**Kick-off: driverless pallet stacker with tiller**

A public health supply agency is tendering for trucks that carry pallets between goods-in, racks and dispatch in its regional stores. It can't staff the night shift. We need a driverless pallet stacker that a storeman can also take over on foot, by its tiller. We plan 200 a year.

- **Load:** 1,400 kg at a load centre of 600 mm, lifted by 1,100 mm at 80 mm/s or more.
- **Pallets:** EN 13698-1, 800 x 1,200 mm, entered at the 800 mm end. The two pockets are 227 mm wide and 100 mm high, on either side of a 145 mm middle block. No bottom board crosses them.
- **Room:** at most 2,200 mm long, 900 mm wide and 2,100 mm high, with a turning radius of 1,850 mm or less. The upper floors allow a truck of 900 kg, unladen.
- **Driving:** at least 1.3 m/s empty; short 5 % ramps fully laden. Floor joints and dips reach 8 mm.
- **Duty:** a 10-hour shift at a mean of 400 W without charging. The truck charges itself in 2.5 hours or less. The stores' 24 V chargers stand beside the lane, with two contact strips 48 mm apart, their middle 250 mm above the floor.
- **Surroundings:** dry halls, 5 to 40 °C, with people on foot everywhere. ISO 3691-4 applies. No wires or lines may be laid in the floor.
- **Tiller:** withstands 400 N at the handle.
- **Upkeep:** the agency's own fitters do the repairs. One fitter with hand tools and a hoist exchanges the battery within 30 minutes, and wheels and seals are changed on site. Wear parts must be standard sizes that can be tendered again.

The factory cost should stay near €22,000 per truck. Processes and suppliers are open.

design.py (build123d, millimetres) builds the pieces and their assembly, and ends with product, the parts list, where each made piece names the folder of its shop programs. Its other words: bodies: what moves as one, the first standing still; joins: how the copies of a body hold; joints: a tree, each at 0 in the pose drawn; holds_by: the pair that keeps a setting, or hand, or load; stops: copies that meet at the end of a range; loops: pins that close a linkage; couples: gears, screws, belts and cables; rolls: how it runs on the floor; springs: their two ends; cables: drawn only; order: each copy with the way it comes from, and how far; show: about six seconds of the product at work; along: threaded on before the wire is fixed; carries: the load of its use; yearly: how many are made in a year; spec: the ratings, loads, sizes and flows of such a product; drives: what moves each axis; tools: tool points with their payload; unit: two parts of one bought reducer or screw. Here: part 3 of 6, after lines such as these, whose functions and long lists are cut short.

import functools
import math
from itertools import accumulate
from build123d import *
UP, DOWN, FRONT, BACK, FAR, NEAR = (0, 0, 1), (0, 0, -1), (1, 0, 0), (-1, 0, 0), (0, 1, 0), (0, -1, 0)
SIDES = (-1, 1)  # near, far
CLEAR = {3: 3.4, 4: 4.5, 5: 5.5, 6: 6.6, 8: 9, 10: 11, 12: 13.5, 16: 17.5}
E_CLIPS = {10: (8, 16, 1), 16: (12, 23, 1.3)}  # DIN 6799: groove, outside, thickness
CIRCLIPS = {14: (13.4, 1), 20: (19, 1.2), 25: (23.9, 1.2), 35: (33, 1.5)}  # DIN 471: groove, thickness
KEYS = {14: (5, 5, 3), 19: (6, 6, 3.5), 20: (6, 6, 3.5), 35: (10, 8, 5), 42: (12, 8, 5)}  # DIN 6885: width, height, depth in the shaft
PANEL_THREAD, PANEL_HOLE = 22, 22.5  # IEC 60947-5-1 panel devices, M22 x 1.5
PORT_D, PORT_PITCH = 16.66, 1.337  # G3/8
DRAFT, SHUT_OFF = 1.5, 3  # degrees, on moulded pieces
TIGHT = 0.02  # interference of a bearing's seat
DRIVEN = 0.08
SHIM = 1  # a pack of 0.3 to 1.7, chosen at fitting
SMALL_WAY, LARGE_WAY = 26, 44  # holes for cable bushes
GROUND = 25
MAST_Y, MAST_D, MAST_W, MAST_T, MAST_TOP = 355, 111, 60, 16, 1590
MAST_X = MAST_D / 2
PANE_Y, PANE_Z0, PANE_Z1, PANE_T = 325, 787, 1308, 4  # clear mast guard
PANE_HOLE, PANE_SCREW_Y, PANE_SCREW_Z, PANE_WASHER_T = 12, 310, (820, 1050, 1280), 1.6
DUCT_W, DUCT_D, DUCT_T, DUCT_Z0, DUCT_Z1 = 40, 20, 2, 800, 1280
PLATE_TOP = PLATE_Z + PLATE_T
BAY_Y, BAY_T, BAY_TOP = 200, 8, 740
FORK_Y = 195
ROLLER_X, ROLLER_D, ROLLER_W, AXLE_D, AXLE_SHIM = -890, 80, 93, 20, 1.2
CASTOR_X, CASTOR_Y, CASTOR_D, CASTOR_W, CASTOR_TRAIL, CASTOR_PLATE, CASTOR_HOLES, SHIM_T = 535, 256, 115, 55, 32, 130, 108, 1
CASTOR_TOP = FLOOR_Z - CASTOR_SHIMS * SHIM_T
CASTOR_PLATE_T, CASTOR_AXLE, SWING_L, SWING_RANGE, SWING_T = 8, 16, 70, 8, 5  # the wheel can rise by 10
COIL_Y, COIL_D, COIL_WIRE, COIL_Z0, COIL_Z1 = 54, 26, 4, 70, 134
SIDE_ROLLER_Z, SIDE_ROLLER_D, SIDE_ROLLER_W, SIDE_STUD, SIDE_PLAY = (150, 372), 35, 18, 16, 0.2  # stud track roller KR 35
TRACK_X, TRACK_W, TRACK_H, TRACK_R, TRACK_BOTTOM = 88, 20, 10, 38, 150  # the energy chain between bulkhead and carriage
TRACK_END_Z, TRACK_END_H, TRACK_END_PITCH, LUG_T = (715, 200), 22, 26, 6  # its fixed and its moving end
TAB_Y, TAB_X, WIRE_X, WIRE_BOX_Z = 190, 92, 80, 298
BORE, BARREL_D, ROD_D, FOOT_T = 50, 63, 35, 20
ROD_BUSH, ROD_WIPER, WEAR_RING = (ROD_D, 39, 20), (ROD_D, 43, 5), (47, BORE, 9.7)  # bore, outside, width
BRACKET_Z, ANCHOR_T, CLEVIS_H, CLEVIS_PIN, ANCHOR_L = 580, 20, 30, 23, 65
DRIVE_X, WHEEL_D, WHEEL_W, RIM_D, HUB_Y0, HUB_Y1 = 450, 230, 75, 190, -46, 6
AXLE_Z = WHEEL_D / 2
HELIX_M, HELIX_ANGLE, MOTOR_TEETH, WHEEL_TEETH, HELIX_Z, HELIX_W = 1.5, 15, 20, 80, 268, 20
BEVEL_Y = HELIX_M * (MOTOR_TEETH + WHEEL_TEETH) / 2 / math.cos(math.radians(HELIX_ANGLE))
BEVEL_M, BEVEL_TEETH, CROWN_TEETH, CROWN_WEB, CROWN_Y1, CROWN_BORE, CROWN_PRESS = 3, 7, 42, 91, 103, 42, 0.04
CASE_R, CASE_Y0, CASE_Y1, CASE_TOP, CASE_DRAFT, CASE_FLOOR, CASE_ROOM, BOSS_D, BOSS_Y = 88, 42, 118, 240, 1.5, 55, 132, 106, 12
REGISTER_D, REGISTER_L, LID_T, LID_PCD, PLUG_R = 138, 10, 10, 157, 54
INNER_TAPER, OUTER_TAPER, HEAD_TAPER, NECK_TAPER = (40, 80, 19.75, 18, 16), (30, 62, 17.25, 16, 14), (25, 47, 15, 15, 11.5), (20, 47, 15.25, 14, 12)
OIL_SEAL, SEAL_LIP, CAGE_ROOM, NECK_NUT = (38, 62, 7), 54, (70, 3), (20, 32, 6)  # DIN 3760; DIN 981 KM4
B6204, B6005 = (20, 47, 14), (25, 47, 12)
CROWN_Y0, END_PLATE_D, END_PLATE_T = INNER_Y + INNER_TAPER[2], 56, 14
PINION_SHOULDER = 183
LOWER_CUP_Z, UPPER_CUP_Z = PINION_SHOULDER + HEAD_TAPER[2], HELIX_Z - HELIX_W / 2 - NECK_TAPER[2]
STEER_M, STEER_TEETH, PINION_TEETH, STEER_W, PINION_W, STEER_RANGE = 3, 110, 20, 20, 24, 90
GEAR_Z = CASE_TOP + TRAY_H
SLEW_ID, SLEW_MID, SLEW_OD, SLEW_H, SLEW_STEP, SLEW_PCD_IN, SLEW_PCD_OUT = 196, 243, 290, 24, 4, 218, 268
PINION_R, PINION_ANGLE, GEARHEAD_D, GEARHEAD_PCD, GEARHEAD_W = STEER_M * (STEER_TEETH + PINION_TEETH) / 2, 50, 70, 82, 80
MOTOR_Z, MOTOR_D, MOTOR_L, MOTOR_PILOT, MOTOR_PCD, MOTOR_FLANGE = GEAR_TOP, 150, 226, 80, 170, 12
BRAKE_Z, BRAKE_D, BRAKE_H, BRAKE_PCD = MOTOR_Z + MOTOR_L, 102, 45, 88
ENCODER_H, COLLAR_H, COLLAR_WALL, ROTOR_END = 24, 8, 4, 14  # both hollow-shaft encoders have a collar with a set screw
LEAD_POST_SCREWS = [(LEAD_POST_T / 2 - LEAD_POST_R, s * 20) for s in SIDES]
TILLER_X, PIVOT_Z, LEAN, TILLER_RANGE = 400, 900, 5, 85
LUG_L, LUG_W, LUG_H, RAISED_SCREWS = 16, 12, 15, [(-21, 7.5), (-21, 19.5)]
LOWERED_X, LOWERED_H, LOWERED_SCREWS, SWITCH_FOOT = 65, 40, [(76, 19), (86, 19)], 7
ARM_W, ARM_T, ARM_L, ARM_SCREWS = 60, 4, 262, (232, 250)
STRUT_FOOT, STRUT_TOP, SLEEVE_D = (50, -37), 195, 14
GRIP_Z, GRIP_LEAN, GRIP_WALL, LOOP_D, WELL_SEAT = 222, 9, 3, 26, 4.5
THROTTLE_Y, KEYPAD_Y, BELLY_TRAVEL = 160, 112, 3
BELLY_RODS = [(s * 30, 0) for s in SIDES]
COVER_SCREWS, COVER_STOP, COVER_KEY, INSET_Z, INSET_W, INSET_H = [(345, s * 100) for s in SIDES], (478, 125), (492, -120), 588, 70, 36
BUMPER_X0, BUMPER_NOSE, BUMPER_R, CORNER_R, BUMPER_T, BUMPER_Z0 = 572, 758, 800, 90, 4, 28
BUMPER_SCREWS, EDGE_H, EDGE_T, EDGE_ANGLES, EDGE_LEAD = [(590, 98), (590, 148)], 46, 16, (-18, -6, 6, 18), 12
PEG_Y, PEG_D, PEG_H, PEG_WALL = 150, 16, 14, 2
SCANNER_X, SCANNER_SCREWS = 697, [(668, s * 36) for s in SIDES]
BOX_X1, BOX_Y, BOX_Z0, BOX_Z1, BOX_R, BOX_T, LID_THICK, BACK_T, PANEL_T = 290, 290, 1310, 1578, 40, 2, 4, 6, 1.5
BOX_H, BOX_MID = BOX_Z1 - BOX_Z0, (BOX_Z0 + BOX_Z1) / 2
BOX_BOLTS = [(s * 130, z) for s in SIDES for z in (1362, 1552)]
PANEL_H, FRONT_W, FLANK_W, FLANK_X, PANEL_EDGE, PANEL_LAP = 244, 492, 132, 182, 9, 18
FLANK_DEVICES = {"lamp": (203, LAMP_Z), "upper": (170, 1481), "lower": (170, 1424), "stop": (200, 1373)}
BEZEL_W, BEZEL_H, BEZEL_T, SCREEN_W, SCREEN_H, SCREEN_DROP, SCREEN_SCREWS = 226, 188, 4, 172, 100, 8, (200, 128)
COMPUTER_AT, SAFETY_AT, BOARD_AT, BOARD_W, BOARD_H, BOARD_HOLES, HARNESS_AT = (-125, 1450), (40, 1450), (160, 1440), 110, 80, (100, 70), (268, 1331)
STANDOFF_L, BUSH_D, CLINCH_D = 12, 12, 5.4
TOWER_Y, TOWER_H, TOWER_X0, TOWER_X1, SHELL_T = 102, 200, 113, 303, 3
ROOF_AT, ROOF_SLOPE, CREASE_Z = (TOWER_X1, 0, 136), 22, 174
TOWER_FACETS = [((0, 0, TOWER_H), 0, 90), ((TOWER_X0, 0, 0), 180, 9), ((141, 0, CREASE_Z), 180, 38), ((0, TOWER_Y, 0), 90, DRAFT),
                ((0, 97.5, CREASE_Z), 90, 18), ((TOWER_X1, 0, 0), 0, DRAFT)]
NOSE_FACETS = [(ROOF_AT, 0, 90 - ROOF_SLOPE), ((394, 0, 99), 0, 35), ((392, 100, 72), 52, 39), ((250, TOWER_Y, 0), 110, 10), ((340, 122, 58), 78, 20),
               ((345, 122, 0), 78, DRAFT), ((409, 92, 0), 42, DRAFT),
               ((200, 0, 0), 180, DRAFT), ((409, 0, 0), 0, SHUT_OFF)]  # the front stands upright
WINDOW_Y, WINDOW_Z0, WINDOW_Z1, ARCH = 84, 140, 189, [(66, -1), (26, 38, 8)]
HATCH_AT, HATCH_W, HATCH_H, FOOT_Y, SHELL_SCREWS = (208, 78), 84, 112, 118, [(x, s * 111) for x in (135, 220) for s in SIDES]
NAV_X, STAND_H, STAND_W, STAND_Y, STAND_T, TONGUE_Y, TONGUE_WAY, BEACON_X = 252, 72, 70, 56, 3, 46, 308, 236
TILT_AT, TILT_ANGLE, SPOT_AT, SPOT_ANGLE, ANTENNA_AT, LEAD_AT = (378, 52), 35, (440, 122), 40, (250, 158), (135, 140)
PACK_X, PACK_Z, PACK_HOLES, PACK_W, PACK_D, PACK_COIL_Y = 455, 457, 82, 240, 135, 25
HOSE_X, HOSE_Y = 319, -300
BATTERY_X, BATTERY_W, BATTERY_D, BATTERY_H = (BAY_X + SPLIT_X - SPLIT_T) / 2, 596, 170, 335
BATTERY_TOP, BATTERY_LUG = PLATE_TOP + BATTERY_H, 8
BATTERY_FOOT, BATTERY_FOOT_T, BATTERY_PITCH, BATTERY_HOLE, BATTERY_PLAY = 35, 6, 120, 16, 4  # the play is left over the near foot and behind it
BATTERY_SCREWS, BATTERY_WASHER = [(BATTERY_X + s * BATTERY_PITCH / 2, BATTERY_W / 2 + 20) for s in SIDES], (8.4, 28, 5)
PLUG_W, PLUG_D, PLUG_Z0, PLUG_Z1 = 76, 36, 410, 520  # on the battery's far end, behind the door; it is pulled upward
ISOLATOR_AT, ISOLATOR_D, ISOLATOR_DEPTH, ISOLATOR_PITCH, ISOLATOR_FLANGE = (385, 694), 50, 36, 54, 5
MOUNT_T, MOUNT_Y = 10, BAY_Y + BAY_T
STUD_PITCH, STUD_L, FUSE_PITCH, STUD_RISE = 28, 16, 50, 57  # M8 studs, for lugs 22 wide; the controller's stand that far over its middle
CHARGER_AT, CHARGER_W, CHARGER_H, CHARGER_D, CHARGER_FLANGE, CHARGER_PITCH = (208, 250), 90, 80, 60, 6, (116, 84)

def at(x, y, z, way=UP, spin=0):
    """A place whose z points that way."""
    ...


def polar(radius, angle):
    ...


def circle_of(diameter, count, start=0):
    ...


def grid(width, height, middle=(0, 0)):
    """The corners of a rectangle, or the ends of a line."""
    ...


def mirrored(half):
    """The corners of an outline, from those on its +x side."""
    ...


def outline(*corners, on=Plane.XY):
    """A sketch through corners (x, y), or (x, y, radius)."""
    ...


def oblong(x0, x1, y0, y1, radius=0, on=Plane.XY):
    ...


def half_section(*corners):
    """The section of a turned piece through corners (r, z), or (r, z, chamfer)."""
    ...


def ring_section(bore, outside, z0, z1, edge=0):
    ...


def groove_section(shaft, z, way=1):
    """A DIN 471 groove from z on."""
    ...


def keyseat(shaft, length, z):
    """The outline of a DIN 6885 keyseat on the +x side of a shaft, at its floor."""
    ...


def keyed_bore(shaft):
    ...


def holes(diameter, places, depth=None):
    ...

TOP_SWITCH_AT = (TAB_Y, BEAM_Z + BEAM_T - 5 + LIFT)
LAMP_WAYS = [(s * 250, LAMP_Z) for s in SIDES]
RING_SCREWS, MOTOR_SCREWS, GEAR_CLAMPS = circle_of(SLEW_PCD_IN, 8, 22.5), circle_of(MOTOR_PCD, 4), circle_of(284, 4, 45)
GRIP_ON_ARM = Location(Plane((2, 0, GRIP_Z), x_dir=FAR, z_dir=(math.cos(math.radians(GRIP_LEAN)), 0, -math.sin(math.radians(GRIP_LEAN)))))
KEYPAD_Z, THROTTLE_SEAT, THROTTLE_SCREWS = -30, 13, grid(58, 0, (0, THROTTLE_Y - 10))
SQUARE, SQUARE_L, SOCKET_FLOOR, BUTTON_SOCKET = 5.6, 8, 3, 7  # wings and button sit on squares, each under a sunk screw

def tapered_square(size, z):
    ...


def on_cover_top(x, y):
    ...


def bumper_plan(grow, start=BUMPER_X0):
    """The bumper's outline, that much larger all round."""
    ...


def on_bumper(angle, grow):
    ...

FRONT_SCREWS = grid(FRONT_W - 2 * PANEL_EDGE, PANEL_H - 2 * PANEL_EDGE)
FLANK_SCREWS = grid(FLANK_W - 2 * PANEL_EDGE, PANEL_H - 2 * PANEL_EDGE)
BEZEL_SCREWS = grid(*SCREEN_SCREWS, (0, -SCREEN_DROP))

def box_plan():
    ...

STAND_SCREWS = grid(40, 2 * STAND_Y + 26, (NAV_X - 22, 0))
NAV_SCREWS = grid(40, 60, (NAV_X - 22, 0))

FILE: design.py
def make_box_lid():
    with BuildPart() as lid:
        extrude(box_plan(), LID_THICK)
        holes(4, SHELL_SCREWS + STAND_SCREWS)
        holes(60, [(160, 0)])
        holes(PANEL_HOLE, grid(0, 2 * ANTENNA_AT[1], (ANTENNA_AT[0], 0)))
        holes(BUSH_D, grid(0, 2 * LEAD_AT[1], (LEAD_AT[0], 0)))
    return lid.part


COMPUTER_SCREWS, SAFETY_SCREWS, BOARD_POSTS = grid(176, 90, COMPUTER_AT), grid(0, 120, SAFETY_AT), grid(*BOARD_HOLES, BOARD_AT)


def make_box_back():
    with BuildPart() as back:
        extrude(oblong(BOX_T - BOX_Y, BOX_Y - BOX_T, BOX_Z0 + LID_THICK, BOX_Z1 - LID_THICK), BACK_T)
        holes(6, BOX_BOLTS)
        holes(4, COMPUTER_SCREWS + SAFETY_SCREWS)
        holes(4.2, BOARD_POSTS)
        holes(20, [TOP_SWITCH_AT])
        holes(BUSH_D, LAMP_WAYS)
        holes(SMALL_WAY, [HARNESS_AT])
    return back.part


def screen_window(play):
    return oblong(-SCREEN_W / 2 - play, SCREEN_W / 2 + play, -SCREEN_DROP - SCREEN_H / 2 - play, -SCREEN_DROP + SCREEN_H / 2 + play, 2)


def make_front_panel():
    with BuildPart() as panel:
        extrude(oblong(-FRONT_W / 2, FRONT_W / 2, -PANEL_H / 2, PANEL_H / 2, 12), PANEL_T)
        extrude(screen_window(1), PANEL_T, mode=Mode.SUBTRACT)
        holes(CLEAR[4], FRONT_SCREWS + BEZEL_SCREWS)
    return panel.part


def make_screen_bezel():
    with BuildPart() as bezel:
        extrude(oblong(-BEZEL_W / 2, BEZEL_W / 2, -BEZEL_H / 2, BEZEL_H / 2, 8), BEZEL_T)
        extrude(screen_window(3), BEZEL_T, mode=Mode.SUBTRACT)
        with BuildSketch():
            with Locations((0, 68)):
                SlotOverall(SCREEN_W + 10, 7)
        extrude(amount=BEZEL_T, mode=Mode.SUBTRACT)
        holes(CLEAR[4], BEZEL_SCREWS)
    return bezel.part


def make_flank_panel():
    with BuildPart() as panel:
        extrude(oblong(-FLANK_W / 2, FLANK_W / 2, -PANEL_H / 2, PANEL_H / 2, 12), PANEL_T)
        holes(CLEAR[4], FLANK_SCREWS)
        holes(PANEL_HOLE, [(x - FLANK_X, z - BOX_MID) for x, z in FLANK_DEVICES.values()])
    return panel.part


TILT_PLACE = Pos(TILT_AT[0], 0, TILT_AT[1]) * Rot(0, 180 + TILT_ANGLE, 0)
SPOT_FOOT = Pos(ROOF_AT) * Rot(0, ROOF_SLOPE, 0) * Pos(74, 0, 0)
HATCH_PLACES = [Pos(HATCH_AT[0], s * TOWER_Y, 0) * Rot(s * DRAFT, 0, 0) * at(0, 0, HATCH_AT[1], (0, s, 0)) for s in SIDES]
TILT_SCREWS, SPOT_SCREWS, BEACON_SCREWS, HATCH_SCREWS = grid(0, 76), grid(0, 56), circle_of(80, 3), [*grid(HATCH_W - 14, HATCH_H - 14), (0, HATCH_H / 2 - 7), (0, 7 - HATCH_H / 2)]
BEACON_LEAD = BEACON_X - 20
SHELL_INSERTS = [*(h * Pos(*p) for h in HATCH_PLACES for p in HATCH_SCREWS), *(Pos(BEACON_X + x, y, TOWER_H) for x, y in BEACON_SCREWS)]


def make_scanner_stand():
    """A hat section across y, whose tongue is folded down for the tilted scanner."""
    t, w, under = STAND_T, STAND_Y, STAND_H - STAND_T
    knee = TILT_AT[0] - (under - TILT_AT[1]) / math.tan(math.radians(TILT_ANGLE))
    tip = [tuple((TILT_PLACE * Pos(-14, 0, z)).position)[::2] for z in (0, -t)]
    with BuildPart() as stand:
        half = [(w - t, under, t), (w - t, 0, 2 * t), (w + 20, 0), (w + 20, t), (w, t, t), (w, STAND_H, 2 * t)]
        extrude(outline(*mirrored(half), on=Plane.YZ.offset(NAV_X - 22)), STAND_W / 2, both=True)
        extrude(outline((NAV_X, under), (knee, under, t), *tip, (knee + t * math.tan(math.radians(TILT_ANGLE / 2)), STAND_H, 2 * t), (NAV_X, STAND_H),
                        on=Plane.XZ), TONGUE_Y, both=True)
        holes(CLEAR[4], STAND_SCREWS)
        holes(CLEAR[5], NAV_SCREWS)
        holes(36, [(TONGUE_WAY, 0)])
        holes(3, [TILT_PLACE * Pos(*p) for p in TILT_SCREWS], t)
        holes(10, [TILT_PLACE], t)
    return stand.part


@functools.cache
def head_form(wall=0):
    """The head, that far under its skin; x as in the truck, z = 0 stands on the box."""
    with BuildPart() as form:
        for facets in (TOWER_FACETS, NOSE_FACETS):
            with BuildPart():
                extrude(oblong(0, 500, -150, 150), 300)
                for (x, y, z), bearing, rise in facets:
                    level, up = polar(1, rise)
                    for s in (SIDES if y else (1,)):
                        split(bisect_by=Plane((x, s * y, z), z_dir=(*polar(level, s * bearing), up)).offset(-wall), keep=Keep.BOTTOM)
    return form.part


def head_openings():
    """The scanner's window and both hatchways, each with the way it faces."""
    window = oblong(-WINDOW_Y, WINDOW_Y, WINDOW_Z0, WINDOW_Z1, 6, on=Plane.YZ.offset(TOWER_X1 - 12))
    hatchway = oblong(HATCH_AT[0] - 28, HATCH_AT[0] + 28, HATCH_AT[1] - 42, HATCH_AT[1] + 42, 6, on=Plane.XZ)
    return {"+X": (window, FRONT), "-Y": (Pos(0, 12 - TOWER_Y, 0) * hatchway, NEAR), "+Y": (Pos(0, TOWER_Y - 12, 0) * hatchway, FAR)}


def head_moulding():
    with BuildPart() as shell:
        add(head_form())
        extrude(oblong(SHELL_SCREWS[0][0] - 14, SHELL_SCREWS[-1][0] + 14, -FOOT_Y, FOOT_Y, 8), SHELL_T, taper=2 * DRAFT)
        add(head_form(SHELL_T), mode=Mode.SUBTRACT)
        for opening, way in head_openings().values():
            extrude(opening, 20, dir=way, mode=Mode.SUBTRACT)
        extrude(outline(*mirrored(ARCH), on=Plane.YZ.offset(TILT_AT[0])), 50, mode=Mode.SUBTRACT)
    return shell.part


def make_head_shell():
    with BuildPart() as shell:
        add(head_moulding())
        holes(4, SHELL_INSERTS, SHELL_T + 1)
        holes(CLEAR[4], [(*p, SHELL_T) for p in SHELL_SCREWS] + [SPOT_FOOT * Pos(*p) for p in SPOT_SCREWS], SHELL_T + 1)
        holes(10, [(BEACON_LEAD, 0, TOWER_H), SPOT_FOOT], SHELL_T + 1)
    return shell.part


def make_head_hatch():
    with BuildPart() as hatch:
        extrude(oblong(-HATCH_W / 2, HATCH_W / 2, -HATCH_H / 2, HATCH_H / 2, 5), PANEL_T)
        holes(CLEAR[3], HATCH_SCREWS)
    return hatch.part


def make_io_board():
    with BuildPart() as board:
        extrude(oblong(-BOARD_W / 2, BOARD_W / 2, -BOARD_H / 2, BOARD_H / 2), 1.6)
        holes(3.2, grid(*BOARD_HOLES))
    return board.part


# ---------------------------------------------------------------- bought pieces

HEADS = {"ISO4762": {3: (5.5, 3), 4: (7, 4), 5: (8.5, 5), 6: (10, 6), 8: (13, 8), 10: (16, 10), 16: (24, 16)},
         "ISO7380": {3: (5.7, 1.65), 4: (7.6, 2.2), 5: (9.5, 2.75), 6: (10.5, 3.3), 8: (14, 4.4), 10: (17.5, 5.5)}, "ISO10642": {8: (17.9, 4.96)},
         "TAPPING": {3.5: (6.6, 2.9)}}


@functools.cache
def make_screw(standard, size, length):
    across, high = HEADS[standard][size]
    r, w = size / 2, across / 2
    head = {"ISO4762": [(r, 0), (w, 0), (w, high, 0.1 * high), (0, high)], "ISO10642": [(r, -high), (w, 0), (0, 0)]}.get(standard,
        [(r, 0), (w, 0), (w, 0.2 * high), (0.8 * w, 0.65 * high), (0.42 * w, high), (0, high)])
    with BuildPart() as screw:
        revolve(half_section((0, -length), (r, -length, 0.1 * size), *head), Axis.Z)
        with BuildSketch(Plane.XY.offset(head[-1][1])):
            RegularPolygon(0.38 * w, 6)
        extrude(amount=-high / 2, mode=Mode.SUBTRACT)
    return screw.part


@functools.cache
def make_ring(bore, outside, width, edge=0):
    with BuildPart() as ring:
        revolve(ring_section(bore, outside, 0, width, edge), Axis.Z)
    return ring.part


def raceway(bore, outside, cup, z):
    """Radius of a taper roller bearing's outer track, that far from its cup's back."""
    return (0.3 * bore + 0.7 * outside) / 2 + (z - cup / 2) * math.tan(math.radians(14))


def make_cone(bore, outside, overall, cone, cup):
    """With its rollers, of a taper roller bearing whose cup's back is on z = 0."""
    span = (overall - cone + 1, cup - 0.5)
    with BuildPart() as ring:
        add(Pos(0, 0, overall - cone) * make_inner_ring(bore, outside, cone))
        revolve(half_section(*((bore / 2 + 1, z) for z in span[::-1]), *((raceway(bore, outside, cup, z) - 0.02, z) for z in span)), Axis.Z)
    return ring.part


def make_cup(bore, outside, overall, cone, cup):
    with BuildPart() as ring:
        revolve(half_section((outside / 2, 0, 0.5), (outside / 2, cup, 0.5), *((raceway(bore, outside, cup, z), z) for z in (cup, 0))), Axis.Z)
    return ring.part


def make_inner_ring(bore, outside, width):
    return make_ring(bore, round(bore + 0.32 * (outside - bore), 1), width, 0.5)


def make_outer_ring(bore, outside, width):
    return make_ring(round(bore + 0.32 * (outside - bore), 1) + 0.6, outside, width, 0.5)


@functools.cache
def make_nut(size, flats, height):
    with BuildPart() as nut:
        with BuildSketch():
            RegularPolygon(flats / 2, 6, major_radius=False, rotation=30)
            Circle(size / 2, mode=Mode.SUBTRACT)
        extrude(amount=height)
    return nut.part


@functools.cache
def make_circlip(shaft):
    bottom, thick = CIRCLIPS[shaft]
    with BuildPart() as clip:
        with BuildSketch():
            with Locations((-0.5, 0)):
                Circle(bottom / 2 + 0.06 * shaft + 1.2)
            Circle(bottom / 2, mode=Mode.SUBTRACT)
            Rectangle(shaft, 2, align=(Align.MIN, Align.CENTER), mode=Mode.SUBTRACT)
        extrude(amount=thick)
    return clip.part


def make_e_clip(shaft):
    groove, outside, thick = E_CLIPS[shaft]
    with BuildPart() as clip:
        revolve(ring_section(groove, outside, 0, thick), Axis.Z)
        extrude(oblong(0, outside, -0.42 * groove, 0.42 * groove), thick, mode=Mode.SUBTRACT)
    return clip.part


def make_set_screw(size, length):
    with BuildPart() as screw:
        revolve(half_section((0, -length), (size / 2, -length, 0.1 * size), (size / 2, 0), (0, 0)), Axis.Z)
        with BuildSketch():
            RegularPolygon(size / 4, 6, major_radius=False)
        extrude(amount=-0.6 * size, mode=Mode.SUBTRACT)
    return screw.part


def make_key(shaft, length):
    """As it lies in its shaft."""
    with BuildPart() as key:
        extrude(keyseat(shaft, length, 0), KEYS[shaft][1])
    return key.part


def make_dowel(diameter, length):
    return make_ring(0, diameter, length, diameter / 10)


def make_spring_pin():
    with BuildPart() as pin:
        revolve(half_section((3, 0), (5 + DRIVEN / 2, 0, 1), (5 + DRIVEN / 2, 40, 1), (3, 40)), Axis.Z)
        extrude(oblong(0, 6, -0.4, 0.4), 40, mode=Mode.SUBTRACT)
    return pin.part


def make_insert():
    with BuildPart() as insert:
        revolve(ring_section(3, 4, -SHELL_T, 0), Axis.Z)
    return insert.part


def make_cable_bush():
    """z = 0 bears on the plate."""
    with BuildPart() as bush:
        revolve(half_section((4, -7), (BUSH_D / 2 + 0.03, -7, 0.5), (BUSH_D / 2 + 0.03, 0), (8, 0), (8, 1.5, 0.5), (4, 1.5, 0.8)), Axis.Z)
    return bush.part


def make_duct_bush():
    """z = 0 bears on the duct's end."""
    x, y = DUCT_D / 2 - DUCT_T, DUCT_W / 2 - DUCT_T
    with BuildPart() as bush:
        extrude(oblong(-DUCT_D / 2, DUCT_D / 2, -DUCT_W / 2, DUCT_W / 2, 2 * DUCT_T), 2)
        extrude(oblong(-x - 0.03, x + 0.03, -y - 0.03, y + 0.03, DUCT_T), 8, dir=DOWN)
        extrude(oblong(1 - x, x - 1, 1 - y, y - 1, 1), 8, both=True, mode=Mode.SUBTRACT)
    return bush.part


def make_edge_bush(length, width=None):
    """Lines a hole or slot; z = 0 bears on the plate."""
    width = width or length
    with BuildPart() as bush:
        for grow, z0, z1, mode in ((4, 0, 1.5, Mode.ADD), (0.06, -6, 0, Mode.ADD), (-3, -6, 1.5, Mode.SUBTRACT)):
            with BuildSketch(Plane.XY.offset(z0)):
                SlotOverall(length + grow, width + grow) if length > width else Circle((width + grow) / 2)
            extrude(amount=z1 - z0, mode=mode)
    return bush.part


def make_clinch_nut():
    with BuildPart() as nut:
        revolve(half_section((2, -0.9), (CLINCH_D / 2, -0.9), (CLINCH_D / 2, 0), (3.95, 0), (3.95, 2), (2, 2)), Axis.Z)
    return nut.part


def make_nylon_nut():
    with BuildPart() as nut:
        add(make_nut(4, 7, 3.2))
        revolve(half_section((2, 3.2), (3.3, 3.2), (2.8, 5), (2, 5)), Axis.Z)
    return nut.part


def make_breather(size, length, riser=0):
    r, neck = size / 2, 3 + riser
    with BuildPart() as breather:
        revolve(half_section((r - 1.5, -length), (r, -length), (r, 0), (r + 1.5, 0), (r + 1.5, neck), (r + 0.5, neck + 6, 1), (0, neck + 6), (0, neck),
                             (r - 1.5, neck)), Axis.Z)
    return breather.part


def make_wear_ring():
    with BuildPart() as ring:
        revolve(ring_section(WEAR_RING[0], BORE - 0.06, 0, WEAR_RING[2]), Axis.Z)
        extrude(oblong(0, BORE, -1, 1), WEAR_RING[2], mode=Mode.SUBTRACT)
    return ring.part


def make_slotted_nut(size, outside, height):
    with BuildPart() as nut:
        revolve(ring_section(size, outside, 0, height), Axis.Z)
        with PolarLocations(outside / 2, 4):
            Box(4, 4, 2 * height, mode=Mode.SUBTRACT)
    return nut.part


def make_side_roller_stud():
    """z = 0 bears on the ear; the roller is on its +z side."""
    with BuildPart() as stud:
        revolve(half_section((0, -32.5), (SIDE_STUD / 2, -32.5, 1), (SIDE_STUD / 2, 0), (13.8, 0), (13.8, 0.7), (11, 0.7), (11, SIDE_ROLLER_W + 0.9),
                             (13.8, SIDE_ROLLER_W + 0.9), (13.8, SIDE_ROLLER_W + 1.6), (0, SIDE_ROLLER_W + 1.6)), Axis.Z)
    return stud.part


TRACK_END_FOOT = 4


def make_track_end():
    """An end bracket of the energy chain; z = 0 bears on the plate, and the leads run along y."""
    middle = MAST_D - TRACK_X
    with BuildPart() as bracket:
        extrude(oblong(-TRACK_END_PITCH / 2 - 5, TRACK_END_PITCH / 2 + 5, -TRACK_END_H / 2, TRACK_END_H / 2, 3), TRACK_END_FOOT)
        extrude(oblong(-TRACK_H / 2 - 2, TRACK_H / 2 + 2, -TRACK_END_H / 2, TRACK_END_H / 2), middle + TRACK_W / 2 + 2)
        extrude(oblong(-TRACK_H / 2, TRACK_H / 2, middle - TRACK_W / 2, middle + TRACK_W / 2, on=Plane.XZ), TRACK_END_H, both=True, mode=Mode.SUBTRACT)
        holes(CLEAR[4], grid(TRACK_END_PITCH, 0))
    return bracket.part


def make_tie_mount():
    with BuildPart() as mount:
        extrude(oblong(-5, 5, -8, 8, 1), 6)
        extrude(oblong(-5, 5, -4.5, 4.5, on=Plane.XY.offset(2)), 4, mode=Mode.SUBTRACT)
        extrude(oblong(-2.5, 2.5, 2, 4, on=Plane.XZ), 8, both=True, mode=Mode.SUBTRACT)
        holes(CLEAR[4], [(0, 0)])
    return mount.part


def make_peg_cap():
    """z = 0 is the peg's top."""
    r = PEG_D / 2
    with BuildPart() as cap:
        revolve(half_section((0, 0), (r - 0.2, 0), (r - 0.2, -10), (r + PEG_WALL, -10), (r + PEG_WALL, PEG_WALL, 0.5), (0, PEG_WALL)), Axis.Z)
    return cap.part


def make_raised_switch():
    """It sees the arm's flange while the tiller stands upright."""
    with BuildPart() as switch:
        extrude(oblong(-26, -16, 3, ARM_W / 2 - ARM_T - 2, 1), SWITCH_FOOT)
        holes(CLEAR[3], RAISED_SCREWS)
    return switch.part


def make_lowered_switch():
    """It sees the arm's flange in the last 8 degrees before the lower stop."""
    face = ARM_W / 2 - ARM_T - 2
    with BuildPart() as switch:
        extrude(oblong(LOWERED_X - 5, LOWERED_SCREWS[1][0] + 5, face - 10, face, 1), SWITCH_FOOT)
        extrude(oblong(LOWERED_X - 5, LOWERED_X + 5, face - 10, face, 1), LOWERED_H)
        holes(CLEAR[3], LOWERED_SCREWS)
    return switch.part


def make_o_ring():
    with BuildPart() as ring:
        Torus(REGISTER_D / 2 - 1, 1.5)
    return ring.part


def make_load_roller():
    w, seat = ROLLER_W / 2, (B6204[1] - TIGHT) / 2
    with BuildPart() as roller:
        revolve(half_section((seat, -w), (ROLLER_D / 2, -w, 3), (ROLLER_D / 2, w, 3), (seat, w), (seat, w - B6204[2]), (20, w - B6204[2]),
                             (20, B6204[2] - w), (seat, B6204[2] - w)), Axis.Z)
    return roller.part


def make_castor_plate():
    z, under = CASTOR_TOP, CASTOR_TOP - CASTOR_PLATE_T
    with BuildPart() as plate:
        extrude(oblong(-CASTOR_PLATE / 2, CASTOR_PLATE / 2, -CASTOR_PLATE / 2, CASTOR_PLATE / 2, 10, on=Plane.XY.offset(under)), CASTOR_PLATE_T)
        revolve(half_section((0, z - 32), (16, z - 32), (16, z - 28), (10, z - 28), (10, z - 16), (40, z - 16), (40, under), (0, under)), Axis.Z)
        holes(CLEAR[8], [(*p, z) for p in grid(CASTOR_HOLES, CASTOR_HOLES)])
    return plate.part


CASTOR_WHEEL_AT, SWING_AT = (-CASTOR_TRAIL, CASTOR_D / 2), (SWING_L - CASTOR_TRAIL, CASTOR_D / 2)  # x, z
SWING_Y = CASTOR_W / 2 + 0.5


def make_castor_fork():
    """The axle rises and falls in the wide holes of its cheeks, which stop it both ways."""
    z, inside, (x, pivot) = CASTOR_TOP - 16.05, SWING_Y + SWING_T + 0.2, SWING_AT
    low, high = (Vector(x - run, 0, pivot + rise) for run, rise in (polar(SWING_L, 0), polar(SWING_L, SWING_RANGE)))
    with BuildPart() as fork:
        revolve(ring_section(20.1, 84, z - 11.9, z), Axis.Z)
        extrude(oblong(-CASTOR_TRAIL - 14, -CASTOR_TRAIL + 14, -COIL_Y - 15, COIL_Y + 15, 10, on=Plane.XY.offset(COIL_Z1)), 6)
        for y in (-inside, inside + SWING_T):
            extrude(outline((12, z - 6), (-CASTOR_TRAIL - 12, z - 6), (-CASTOR_TRAIL - 24, pivot - 22, 16), (x + 24, pivot - 16, 16),
                            on=Plane.XZ.offset(-y)), SWING_T, dir=NEAR)
        holes(CASTOR_AXLE + (high - low).length, [at(*(low + high) / 2, FAR)])
        with Locations(at(x, 0, pivot, FAR)):
            Cylinder(6, 2 * (inside + SWING_T + 2))
        with Locations(*[(-CASTOR_TRAIL, s * COIL_Y, COIL_Z1 - 4) for s in SIDES]):
            Cylinder(COIL_D / 2 - COIL_WIRE - 1, 8)
    return fork.part


def make_castor_arm():
    """Swings in the fork; the ends of its axle carry the springs."""
    (x0, z), (x1, _) = CASTOR_WHEEL_AT, SWING_AT
    with BuildPart() as arm:
        for y in (-SWING_Y, SWING_Y + SWING_T):
            extrude(oblong(x0 - 15, x1 + 13, z - 14, z + 14, 12, on=Plane.XZ.offset(-y)), SWING_T, dir=NEAR)
        holes(12.1, [at(x1, 0, z, FAR)])
        with Locations(at(x0, 0, z, FAR)):
            Cylinder(CASTOR_AXLE / 2, 2 * COIL_Y + 16)
        for s in SIDES:
            with Locations((x0, s * COIL_Y, COIL_Z0)):
                Cylinder(COIL_D / 2 + 1, 6, align=(Align.CENTER, Align.CENTER, Align.MAX))
                Cylinder(COIL_D / 2 - COIL_WIRE - 1, 8, align=(Align.CENTER, Align.CENTER, Align.MIN))
    return arm.part


def make_castor_wheel():
    return make_ring(CASTOR_AXLE + 0.1, CASTOR_D, CASTOR_W, 3)

def make_shoulder_washer():
    """Its sleeve takes the screw's force, so that the pane is not crushed."""
    with BuildPart() as washer:
        revolve(ring_section(6.4, 10, 0, PANE_T), Axis.Z)
        revolve(ring_section(6.4, 18, PANE_T, PANE_T + PANE_WASHER_T), Axis.Z)
    return washer.part


def make_chain_anchor():
    with BuildPart() as anchor:
        extrude(oblong(-10, 10, -13, 13, 2), CLEVIS_H)
        extrude(oblong(-10, 10, -8.5, 8.5, on=Plane.XY.offset(10)), CLEVIS_H, mode=Mode.SUBTRACT)
        revolve(ring_section(0, 12, -ANCHOR_L, 0), Axis.Z)
        with Locations(at(0, 0, CLEVIS_PIN, FAR)):
            Cylinder(2.5, 29)
    return anchor.part


def make_burst_valve():
    with BuildPart() as valve:
        with BuildSketch():
            RegularPolygon(11, 6, major_radius=False)
        extrude(amount=50)
        revolve(ring_section(0, PORT_D, -10, 62), Axis.Z)
        holes(8, [(0, 0)])
    return valve.part


def make_barrel_sensor(diameter, length):
    """A threaded sensor that looks along -z from z = 0."""
    return make_ring(0, diameter, length, 0.6)


def make_wire_encoder():
    """z = 0 bears on the bulkhead; the wire leaves toward -y."""
    with BuildPart() as encoder:
        extrude(oblong(-35, 35, -28, 28, 6), 52)
        with Locations(at(0, -31, MAST_D - WIRE_X, NEAR)):
            Cylinder(6, 10)
        holes(6, [at(x, y, 0, DOWN) for x, y in grid(50, 0)], 13)
    return encoder.part


NECK_NUT_Z, PRELOAD_Z = HELIX_Z + HELIX_W / 2, HELIX_Z - HELIX_W / 2 - NECK_TAPER[3] - SHIM


def make_bevel_pinion():
    """z as in the truck. The nut on its end clamps helical wheel, upper cone and shim on the step of its shank; that shim sets the preload."""
    slope, outer, end = BEVEL_TEETH / CROWN_TEETH, BEVEL_M * CROWN_TEETH / 2, NECK_NUT_Z + NECK_NUT[2] + 0.5
    seat, neck = HEAD_TAPER[0] / 2, NECK_TAPER[0] / 2
    with BuildPart() as pinion:
        revolve(half_section((0, AXLE_Z + outer - 20), (slope * (outer - 20), AXLE_Z + outer - 20), (slope * outer, AXLE_Z + outer),
                             (slope * outer, PINION_SHOULDER - 4), (seat + 3, PINION_SHOULDER - 3), (seat + 3, PINION_SHOULDER),
                             (seat, PINION_SHOULDER), (seat, LOWER_CUP_Z), (seat - 0.2, LOWER_CUP_Z + 1), (seat - 0.2, PRELOAD_Z),
                             (neck, PRELOAD_Z), (neck, end, 0.5), (0, end)), Axis.Z)
        extrude(keyseat(NECK_TAPER[0], 18, HELIX_Z), 5, mode=Mode.SUBTRACT)
    return pinion.part


def make_crown_wheel():
    """z is the truck's y."""
    slope, outer = BEVEL_TEETH / CROWN_TEETH, BEVEL_M * CROWN_TEETH / 2
    with BuildPart() as crown:
        revolve(half_section((0, CROWN_Y0), (25.5, CROWN_Y0), (25.5, CROWN_Y0 + 2), (33, CROWN_Y0 + 5), (33, CROWN_WEB), (outer - 22, CROWN_WEB),
                             (outer - 20, BEVEL_Y + slope * (outer - 20) + 0.3), (outer, BEVEL_Y + slope * outer + 0.3), (outer, CROWN_Y1, 2),
                             (0, CROWN_Y1)), Axis.Z)
        extrude(keyed_bore(CROWN_BORE), CROWN_Y1, mode=Mode.SUBTRACT)
    return crown.part


def make_slewing_inner():
    with BuildPart() as ring:
        revolve(ring_section(SLEW_ID, SLEW_MID - 0.2, 0, SLEW_H, 0.6), Axis.Z)
        with Locations(*[(*p, SLEW_H) for p in RING_SCREWS]):
            CounterBoreHole(CLEAR[8] / 2, 7.5, 9)
    return ring.part


def make_slewing_outer():
    with BuildPart() as ring:
        revolve(ring_section(SLEW_MID + 0.2, SLEW_OD, 0, SLEW_H, 0.6), Axis.Z)
        holes(8, circle_of(SLEW_PCD_OUT, 8, 22.5))
    return ring.part


STUD_R, STUD_ANGLES = 63, (260, 280, 300)
BRAKE_SCREWS, ENCODER_SCREWS, MOTOR_STUDS = circle_of(BRAKE_PCD, 3, 30), grid(72, 0), [polar(STUD_R, a) for a in STUD_ANGLES]
PINION_Z, BRAKE_KEY_Z = HELIX_Z - PINION_W / 2, BRAKE_Z + 12


def make_traction_motor():
    with BuildPart() as motor:
        revolve(half_section((10.1, -4), (MOTOR_PILOT / 2 - 0.02, -4, 0.6), (MOTOR_PILOT / 2 - 0.02, 0), (95, 0), (95, MOTOR_FLANGE, 1),
                             (MOTOR_D / 2 - 4, MOTOR_FLANGE), (MOTOR_D / 2 - 4, 36), (MOTOR_D / 2, 36),
                             (MOTOR_D / 2, MOTOR_L, 3), (10.1, MOTOR_L), (10.1, MOTOR_L - 24), (58, MOTOR_L - 24), (58, 170), (40.5, 170), (40.5, 50),
                             (58, 50), (58, 22), (10.1, 22)), Axis.Z)
        with PolarLocations(MOTOR_D / 2 + 20, 4, 45):  # the flange is square
            Box(40, MOTOR_D, 2 * MOTOR_FLANGE, mode=Mode.SUBTRACT)
        with Locations(*[(*p, MOTOR_L + 6) for p in MOTOR_STUDS]):
            Cylinder(6, 12)
        holes(CLEAR[8], [(*p, MOTOR_FLANGE) for p in MOTOR_SCREWS], MOTOR_FLANGE)
        holes(5, [(*p, MOTOR_L) for p in BRAKE_SCREWS + LEAD_POST_SCREWS], 13)
    return motor.part


def make_traction_rotor():
    """z as in the truck."""
    top = BRAKE_Z + BRAKE_H + ENCODER_H + COLLAR_H
    with BuildPart() as rotor:
        revolve(half_section((0, PINION_Z - 4), (7, PINION_Z - 4, 0.6), (7, PINION_Z + PINION_W), (10, PINION_Z + PINION_W), (10, MOTOR_Z + 50),
                             (40, MOTOR_Z + 50), (40, MOTOR_Z + 170), (10, MOTOR_Z + 170),
                             (10, BRAKE_Z + 2), (7, BRAKE_Z + 2), (7, top, 0.6), (0, top)), Axis.Z)
        revolve(groove_section(14, PINION_Z, -1), Axis.Z, mode=Mode.SUBTRACT)
        for z in (HELIX_Z, BRAKE_KEY_Z):
            extrude(keyseat(14, 18, z), 5, mode=Mode.SUBTRACT)
    return rotor.part


def make_brake_magnet():
    with BuildPart() as brake:
        revolve(half_section((38, 0), (BRAKE_D / 2, 0), (BRAKE_D / 2, BRAKE_H, 2), (8, BRAKE_H), (8, 22.2), (15, 22.2), (15, 15.1), (38, 15.1)),
                Axis.Z)
        holes(CLEAR[5], BRAKE_SCREWS)
        holes(3, [(*p, BRAKE_H) for p in ENCODER_SCREWS], 8)
    return brake.part


def make_brake_disc():
    with BuildPart() as disc:
        revolve(half_section((0, 2), (14, 2), (14, 8), (37, 8), (37, 15), (14, 15), (14, 22), (0, 22)), Axis.Z)
        extrude(keyed_bore(14), 22, mode=Mode.SUBTRACT)
    return disc.part


def make_hollow_encoder(shaft, ears, screw):
    with BuildPart() as case:
        with BuildSketch():
            SlotOverall(ears + 10, 14)
        extrude(amount=2)
        revolve(ring_section(0, 58, 0, ENCODER_H, 1), Axis.Z)
        holes(shaft + 8.2, [(0, 0)])
        holes(CLEAR[screw], grid(ears, 0))
    return case.part


def collar_screw(shaft):
    return at(shaft / 2 + COLLAR_WALL, 0, ENCODER_H + COLLAR_H / 2, FRONT)


def make_encoder_hub(shaft):
    with BuildPart() as hub:
        revolve(ring_section(shaft + 0.02, shaft + 2 * COLLAR_WALL, 2, ENCODER_H + COLLAR_H, 0.3), Axis.Z)
        holes(3, [collar_screw(shaft)], COLLAR_WALL + 1)
    return hub.part


SHAFT_END = GEAR_Z - 1 - PLATE_TOP


def make_steering_case(motor):
    """The gearmotor or the encoder; z = 0 bears on the drive plate."""
    with BuildPart() as case:
        revolve(half_section((12.6, -33), (GEARHEAD_D / 2 - 0.02, -33, 1.5), (GEARHEAD_D / 2 - 0.02, 0), (34 if motor else 29, 0),
                             (34 if motor else 29, 95 if motor else 62, 2), (0, 95 if motor else 62), (0, 0), (12.6, 0)), Axis.Z)
        extrude(oblong(-GEARHEAD_W / 2, GEARHEAD_W / 2, -GEARHEAD_W / 2, GEARHEAD_W / 2, 10), 10)
        if motor:
            extrude(oblong(-30, 30, -30, 30, 9, on=Plane.XY.offset(95).rotated((0, 0, 45))), 115)
        holes(CLEAR[5], circle_of(GEARHEAD_PCD, 4, 45))
    return case.part


def make_steering_shaft():
    with BuildPart() as shaft:
        revolve(half_section((0, SHAFT_END), (9.5, SHAFT_END, 0.6), (9.5, SHAFT_END + PINION_W - 1), (12.5, SHAFT_END + PINION_W - 1), (12.5, -0.1),
                             (0, -0.1)), Axis.Z)
        extrude(keyseat(19, 18, SHAFT_END + 11), 5, mode=Mode.SUBTRACT)
        holes(6, [at(0, 0, SHAFT_END, DOWN)], 15)
    return shaft.part


def make_strut_tube():
    """From its eye along -z."""
    with BuildPart() as tube:
        revolve(half_section((0, -8), (9, -8, 2), (9, -135, 1), (4.05, -135), (4.05, -128), (7.55, -128), (7.55, -14), (0, -14)), Axis.Z)
        Cylinder(9, 10, rotation=(90, 0, 0))
        holes(10.05, [at(0, 0, 0, FAR)])
    return tube.part


def make_strut_rod():
    with BuildPart() as rod:
        revolve(half_section((0, 7), (4, 7), (4, 117), (7.5, 117), (7.5, 125), (0, 125)), Axis.Z)
        Cylinder(9, 10, rotation=(90, 0, 0))
        holes(10.05, [at(0, 0, 0, FAR)])
    return rod.part


WING_X, PLUNGER_SEAT = 65, BELLY_TRAVEL + BUTTON_SOCKET


def make_throttle_case():
    with BuildPart() as case:
        extrude(oblong(-22, 22, -14, 14, 3, on=Plane.XY.offset(-11)), 22)
        extrude(oblong(-35, 35, -16, 6, 3, on=Plane.XY.offset(THROTTLE_SEAT - 3)), 3)
        holes(8.1, [at(0, 0, 0, FRONT)])
        holes(3.9, [(x, y - THROTTLE_Y) for x, y in THROTTLE_SCREWS])
    return case.part


def make_throttle_shaft():
    with BuildPart() as shaft:
        Cylinder(4, 2 * WING_X)
        add([Rot(turn, 0, 0) * tapered_square(SQUARE, WING_X) for turn in (0, 180)])
        holes(3, [(0, 0, s * (WING_X + SQUARE_L)) for s in SIDES], 7)
    return shaft.part


ROD_END, BELLY_GUIDE = -19, 6.5  # the rods are guided from their ends to here
BELLY_X = BELLY_RODS[1][0]


def make_belly_switch():
    """z = 0 is the head's outer face."""
    floor = ROD_END - BELLY_TRAVEL - 0.5
    with BuildPart() as switch:
        extrude(oblong(-BELLY_X - 11, BELLY_X + 11, -11, 11, 2, on=Plane.XY.offset(-14)), 13.35 - GRIP_WALL)
        extrude(oblong(-BELLY_X - 11, BELLY_X + 11, -11, 11, 2), 1.5)
        with BuildSketch(), Locations(*BELLY_RODS):
            Rectangle(16, 16)
        extrude(amount=-GRIP_WALL - 1)
        with BuildSketch(Plane.XY.offset(floor - 1.5)), Locations(*BELLY_RODS):
            Circle(7)
        extrude(amount=BELLY_GUIDE - floor + 1.5)
        holes(8.1, [(*p, BELLY_GUIDE) for p in BELLY_RODS], BELLY_GUIDE - floor)
        extrude(oblong(-BELLY_X, BELLY_X, -3.2, 3.2, on=Plane.XY.offset(-5.5)), 3.5 + BELLY_TRAVEL, dir=DOWN, mode=Mode.SUBTRACT)
    return switch.part


def make_belly_plunger():
    """Two steel rods on one yoke."""
    with BuildPart() as plunger:
        extrude(oblong(-BELLY_X, BELLY_X, -3, 3, on=Plane.XY.offset(-5.5)), 3, dir=DOWN)
        with BuildSketch(Plane.XY.offset(ROD_END)), Locations(*BELLY_RODS):
            Circle(4)
        extrude(amount=PLUNGER_SEAT - ROD_END)
        add([Pos(*p) * tapered_square(SQUARE, PLUNGER_SEAT) for p in BELLY_RODS])
        holes(3, [(*p, PLUNGER_SEAT + SQUARE_L) for p in BELLY_RODS], 7)
    return plunger.part


def make_keypad():
    with BuildPart() as keypad:
        extrude(oblong(-26.5, 26.5, -16.5, 16.5, 3), 5)
        with Locations((0, 0, 6)), GridLocations(16, 0, 3, 1):
            Cylinder(6, 4)
    return keypad.part


def make_pack_block():
    """About the valve block's middle; its +y face bears on the bay wall."""
    with BuildPart() as block:
        Box(124, PACK_D, 38)
        with Locations(*[at(85, s * PACK_COIL_Y, 0, FRONT) for s in SIDES]):
            Box(36, 36, 46)  # the coils of seat valve and proportional valve
        with Locations(at(-72, 25, 0, BACK)):
            Cylinder(11, 20)  # relief valve
        holes(10, [at(x, PACK_D / 2, 0, FAR) for x, _ in grid(PACK_HOLES, 0)], 20)
        holes(PORT_D, [at(-62, HOSE_Y + MOUNT_Y + PACK_D / 2, 0, BACK)], 12)
    return block.part


def make_pack_tank():
    with BuildPart() as tank:
        extrude(oblong(-PACK_W / 2, PACK_W / 2, -PACK_D / 2, PACK_D / 2 - 2, 16, on=Plane.XY.offset(-257)), 208)
        fillet(tank.edges().group_by(Axis.Z)[-1] + tank.edges().group_by(Axis.Z)[0], 12)
        revolve(ring_section(0, 122, -50, -19), Axis.Z)
        with Locations((92, 35, -42)):
            Cylinder(17, 20)  # filler cap
        extrude(oblong(4 - PACK_W / 2, PACK_W / 2 - 4, 4 - PACK_D / 2, PACK_D / 2 - 6, 16, on=Plane.XY.offset(-249)), 190, mode=Mode.SUBTRACT)
    return tank.part


def make_pack_motor():
    with BuildPart() as motor:
        revolve(half_section((0, 19), (57, 19), (57, 189, 8), (0, 189)), Axis.Z)
        with Locations((80, 10, 75)):
            Cylinder(26, 58)  # start contactor
        with Locations(*[(80 + x, 10, 109) for x in (-11, 11)]):
            Cylinder(5, 10)
    return motor.part


def make_battery():
    """Placed as in the truck. It slides out through the far side plate, and has a foot and a lifting eye at each end."""
    x0, end, feet = BATTERY_X - BATTERY_D / 2, BATTERY_W / 2, BATTERY_W / 2 + BATTERY_FOOT
    with BuildPart() as battery:
        extrude(oblong(x0, x0 + BATTERY_D, -end, end, 6, on=Plane.XY.offset(PLATE_TOP)), BATTERY_H)
        extrude(oblong(x0 + 8, x0 + BATTERY_D - 8, -feet, feet, 6, on=Plane.XY.offset(PLATE_TOP)), BATTERY_FOOT_T)
        # One plug with a grip carries the 350 A poles, the charging poles and CAN.
        extrude(oblong(BATTERY_X - PLUG_W / 2, BATTERY_X + PLUG_W / 2, end - 3, end + PLUG_D, 3, on=Plane.XY.offset(PLUG_Z0)), PLUG_Z1 - PLUG_Z0)
        extrude(oblong(BATTERY_X - PLUG_W / 2 + 4, BATTERY_X + PLUG_W / 2 - 4, end + PLUG_D - 3, end + PLUG_D + 16, 3, on=Plane.XY.offset(PLUG_Z1)), -12)
        for y in (BATTERY_LUG - end, end):
            extrude(outline((BATTERY_X - 24, BATTERY_TOP), (BATTERY_X + 24, BATTERY_TOP), (BATTERY_X + 24, BATTERY_TOP + 44, 20),
                            (BATTERY_X - 24, BATTERY_TOP + 44, 20), on=Plane.XZ.offset(-y)), BATTERY_LUG, dir=NEAR)
            holes(26, [at(BATTERY_X, y, BATTERY_TOP + 21, FAR)], BATTERY_LUG)
        holes(BATTERY_HOLE, [(*p, PLATE_TOP + BATTERY_FOOT_T) for p in BATTERY_SCREWS], BATTERY_FOOT_T)
    return battery.part


def stud_row(count, pitch=STUD_PITCH):
    return [pitch * (k - (count - 1) / 2) for k in range(count)]


def make_module(width, height, depth, pitch, screw, flange, studs=(), rise=0, barriers=False):
    """A cased unit on a flange, with a row of M8 studs on its face, that far over its middle."""
    with BuildPart() as unit:
        w, h = max(width / 2, pitch[0] / 2 + 1.6 * screw), max(height / 2, pitch[1] / 2 + 1.6 * screw)
        extrude(oblong(-w, w, -h, h, 3), flange)
        extrude(oblong(-width / 2, width / 2, -height / 2, height / 2, 5), depth)
        chamfer(unit.edges().group_by(Axis.Z)[-1], 2)
        for x in studs:
            with Locations((x, rise, depth + STUD_L / 2)):
                Cylinder(4, STUD_L)
        for a, b in zip(studs, studs[1:] if barriers else ()):
            with Locations(((a + b) / 2, rise, depth + STUD_L / 2)):
                Box(2, 26, STUD_L)
        holes(CLEAR[screw], grid(*pitch))
    return unit.part


def make_isolator():
    """z = 0 bears on the outside of the side plate; its handle takes a padlock."""
    w = ISOLATOR_PITCH / 2 + 7
    with BuildPart() as isolator:
        extrude(oblong(-w, w, -w, w, 7), ISOLATOR_FLANGE)
        revolve(ring_section(0, ISOLATOR_D, -ISOLATOR_DEPTH, 12, 2), Axis.Z)
        extrude(oblong(-6, 6, -23, 23, 5), 30)
        with Locations(*[(x, 0, -ISOLATOR_DEPTH - STUD_L / 2) for x in stud_row(2)]):
            Cylinder(4, STUD_L)
        holes(7, [at(0, 12, 21, FRONT)])
        holes(CLEAR[5], grid(ISOLATOR_PITCH, ISOLATOR_PITCH))
    return isolator.part


def make_charging_collector():
    """z = 0 bears on its packing. Its two sprung shoes slide along the charger's upright contact plate."""
    (w, h), top = CHARGER_PITCH, CHARGER_FLANGE
    with BuildPart() as collector:
        extrude(oblong(-w / 2 - 10, w / 2 + 10, -h / 2 - 10, h / 2 + 10, 8), top)
        extrude(oblong(-CHARGER_W / 2, CHARGER_W / 2, -CHARGER_H / 2, CHARGER_H / 2, 6), CHARGER_D, dir=DOWN)
        for s in SIDES:
            extrude(outline(*mirrored([(42, top), (42, top + 10), (22, top + 20)]), on=Plane.XZ.offset(s * 24)), 10, both=True)
        holes(CLEAR[6], grid(w, h))
    return collector.part


def make_horn():
    with BuildPart() as horn:
        extrude(oblong(-11, 11, -50, 12, 6), 3)
        with Locations((0, -60)):
            Cylinder(42, 28, align=(Align.CENTER, Align.CENTER, Align.MIN))
        holes(CLEAR[5], [(0, 0)])
    return horn.part


def make_safety_scanner():
    """Hung upside down under z = 0."""
    with BuildPart() as scanner:
        extrude(oblong(-42, 46, -52, 52, 14), 44, dir=DOWN)
        revolve(half_section((0, -44), (43, -44), (36, -76), (39, -76), (39, -81, 1), (0, -81)), Axis.Z)
        holes(5, [(x - SCANNER_X, y, 0) for x, y in SCANNER_SCREWS], 13)
    return scanner.part


def make_safety_edge():
    with BuildPart() as edge:
        extrude(bumper_plan(EDGE_T, BUMPER_X0 + 8), EDGE_H, dir=UP)
        chamfer([e for e in edge.edges() if e.center().X > BUMPER_X0 + 9 and e.bounding_box().size.Z < 1], 7)
        extrude(bumper_plan(0), EDGE_H, dir=UP, mode=Mode.SUBTRACT)
        holes(5, [Pos(0, 0, -BUMPER_Z0) * on_bumper(a, -1) for a in EDGE_ANGLES], 12)
    return edge.part


def make_squeezed_washer(bore, outside, thick, way):
    """A rubber washer on z = 0 (way 1) or under it (way -1), whose other face follows the cover's slope."""
    slope = on_cover_top(*COVER_SCREWS[0]).z_axis.direction
    with BuildPart() as washer:
        revolve(ring_section(bore, outside, 0, 2 * way * thick), Axis.Z)
        split(bisect_by=Plane((0, 0, way * thick), z_dir=(way * slope.X, 0, way * slope.Z)), keep=Keep.BOTTOM)
    return washer.part


def make_panel_device(*head, stem=36):
    """A device for a 22 mm hole; z = 0 bears on the panel."""
    with BuildPart() as device:
        revolve(half_section((0, -stem), (10, -stem), (10, -16), (PANEL_THREAD / 2, -16), (PANEL_THREAD / 2, 0), *head), Axis.Z)
    return device.part


def make_stop_button():
    return make_panel_device((15, 0), (15, 9), (11, 9), (11, 15), (20, 15), (20, 22), (16, 27), (8, 29), (0, 29))


def make_push_button():
    return make_panel_device((14.5, 0), (14.5, 7, 1.5), (11, 7), (11, 5), (10, 5), (10, 8, 1), (0, 8))


LAMP_STEM = 17


def make_signal_lamp():
    return make_panel_device((22, 0), (22, 4), (18, 9), (10, 12), (0, 13), stem=LAMP_STEM)


def make_key_switch():
    with BuildPart() as switch:
        add(make_panel_device((14.5, 0), (14.5, 6, 1.5), (0, 6)))
        extrude(oblong(-9, 9, 5, 28, 5, on=Plane.XZ), 1.5, both=True)
    return switch.part


def make_infrared_port():
    with BuildPart() as port:
        add(make_panel_device((0, 0)))
        extrude(oblong(-INSET_W / 2, INSET_W / 2, -INSET_H / 2, INSET_H / 2, 4), 3)
    return port.part


def make_antenna():
    return make_panel_device((16, 0), (16, 14), (28, 28), (32, 42), (28, 54), (14, 60), (4, 61), (3, 92, 1), (0, 92), stem=20)


def make_touchscreen():
    with BuildPart() as screen:
        extrude(oblong(-108, 108, -SCREEN_DROP - 72, -SCREEN_DROP + 72, 5), 36, dir=DOWN)
        extrude(screen_window(0), PANEL_T + 2)
        holes(4, [(*p, 0) for p in BEZEL_SCREWS], 9)
    return screen.part


def make_navigation_scanner():
    with BuildPart() as scanner:
        extrude(oblong(-52, 34, -48, 48, 8), 62)
        revolve(half_section((0, 62), (38, 62), (38, 72), (35, 74), (35, 102), (38, 104), (38, 112, 2), (0, 112)), Axis.Z)
        holes(5, [at(x - NAV_X, y, 0, DOWN) for x, y in NAV_SCREWS], 10)
    return scanner.part


def make_tilted_scanner():
    with BuildPart() as scanner:
        extrude(oblong(-10, 10, -45, 45, 5), 3)
        extrude(oblong(-30, 30, -30, 30, 8), 46)
        revolve(half_section((0, 46), (28, 46), (24, 76), (26, 76), (26, 82, 2), (0, 82)), Axis.Z)
        holes(CLEAR[3], TILT_SCREWS)
    return scanner.part


def make_beacon():
    with BuildPart() as beacon:
        revolve(half_section((0, 0), (47, 0), (47, 4), (33, 4), (31, 14), (27.5, 14), (27.5, 65, 3), (0, 65)), Axis.Z)
        holes(CLEAR[3], BEACON_SCREWS)
    return beacon.part


SPOT_PLACE = Pos(SPOT_AT[0], 0, SPOT_AT[1]) * Rot(0, 90 + SPOT_ANGLE, 0)


def make_spot_lamp():
    """With its bracket, placed as on the head."""
    with BuildPart() as lamp:
        extrude(oblong(-14, 14, -35, 35, 4, on=Plane(SPOT_FOOT)), 3)
        foot = SPOT_FOOT.position
        extrude(outline((foot.X + 5, foot.Z + 0.5), (foot.X + 13, foot.Z - 3), (SPOT_AT[0] - 8, SPOT_AT[1]), (SPOT_AT[0] - 20, SPOT_AT[1] + 14),
                        on=Plane.XZ), 9, both=True)
        with BuildPart(mode=Mode.PRIVATE) as body:
            revolve(half_section((0, -38), (14, -37), (24, -24), (30, 0), (32, 28, 2), (26, 28), (26, 24), (0, 24)), Axis.Z)
        add(SPOT_PLACE * body.part)
        holes(CLEAR[4], [SPOT_FOOT * Pos(*p, 3) for p in SPOT_SCREWS], 3)
    return lamp.part


def make_spot_lens():
    with BuildPart() as lens:
        revolve(half_section((0, 24), (26, 24), (26, 28), (16, 32), (0, 34)), Axis.Z)
    return lens.part


# ---------------------------------------------------------------- places

DRIVE, TILLER, RAM, HEAD = Pos(DRIVE_X, 0, 0), Pos(TILLER_X, 0, 0), Pos(MAST_X, 0, 0), Pos(0, 0, BOX_Z1)
AXLE = at(DRIVE_X, 0, AXLE_Z, FAR)
BEVEL = Pos(DRIVE_X, BEVEL_Y, 0)
CASE_COVER = AXLE * Pos(0, 0, CASE_Y1) * Rot(0, 0, 60)
ENCODER_SEAT, SENSOR_SEAT = DRIVE * Pos(0, 0, BRAKE_Z + BRAKE_H), at(TILLER_X, 0, BAY_TOP, DOWN)
HINGE = at(TILLER_X, 0, PIVOT_Z, FAR)
ARM = Pos(TILLER_X, 0, PIVOT_Z) * Rot(0, LEAN, 0)
GRIP = ARM * GRIP_ON_ARM
THROTTLE = GRIP * at(0, THROTTLE_Y, 0, FRONT, 90)
STRUT_LOW, STRUT_HIGH = Vector(TILLER_X + STRUT_FOOT[0], 0, PIVOT_Z + STRUT_FOOT[1]), (ARM * Pos(0, 0, STRUT_TOP)).position
STRUT_WAY = tuple((STRUT_HIGH - STRUT_LOW).normalized())
UPRIGHTS = [at(MAST_X, s * MAST_Y, GROUND, UP, 90 + 90 * s) for s in SIDES]
ROLLERS = [at(ROLLER_X, s * FORK_Y, ROLLER_D / 2, FAR) for s in SIDES]
CASTORS = [Pos(CASTOR_X, s * CASTOR_Y, 0) for s in SIDES]
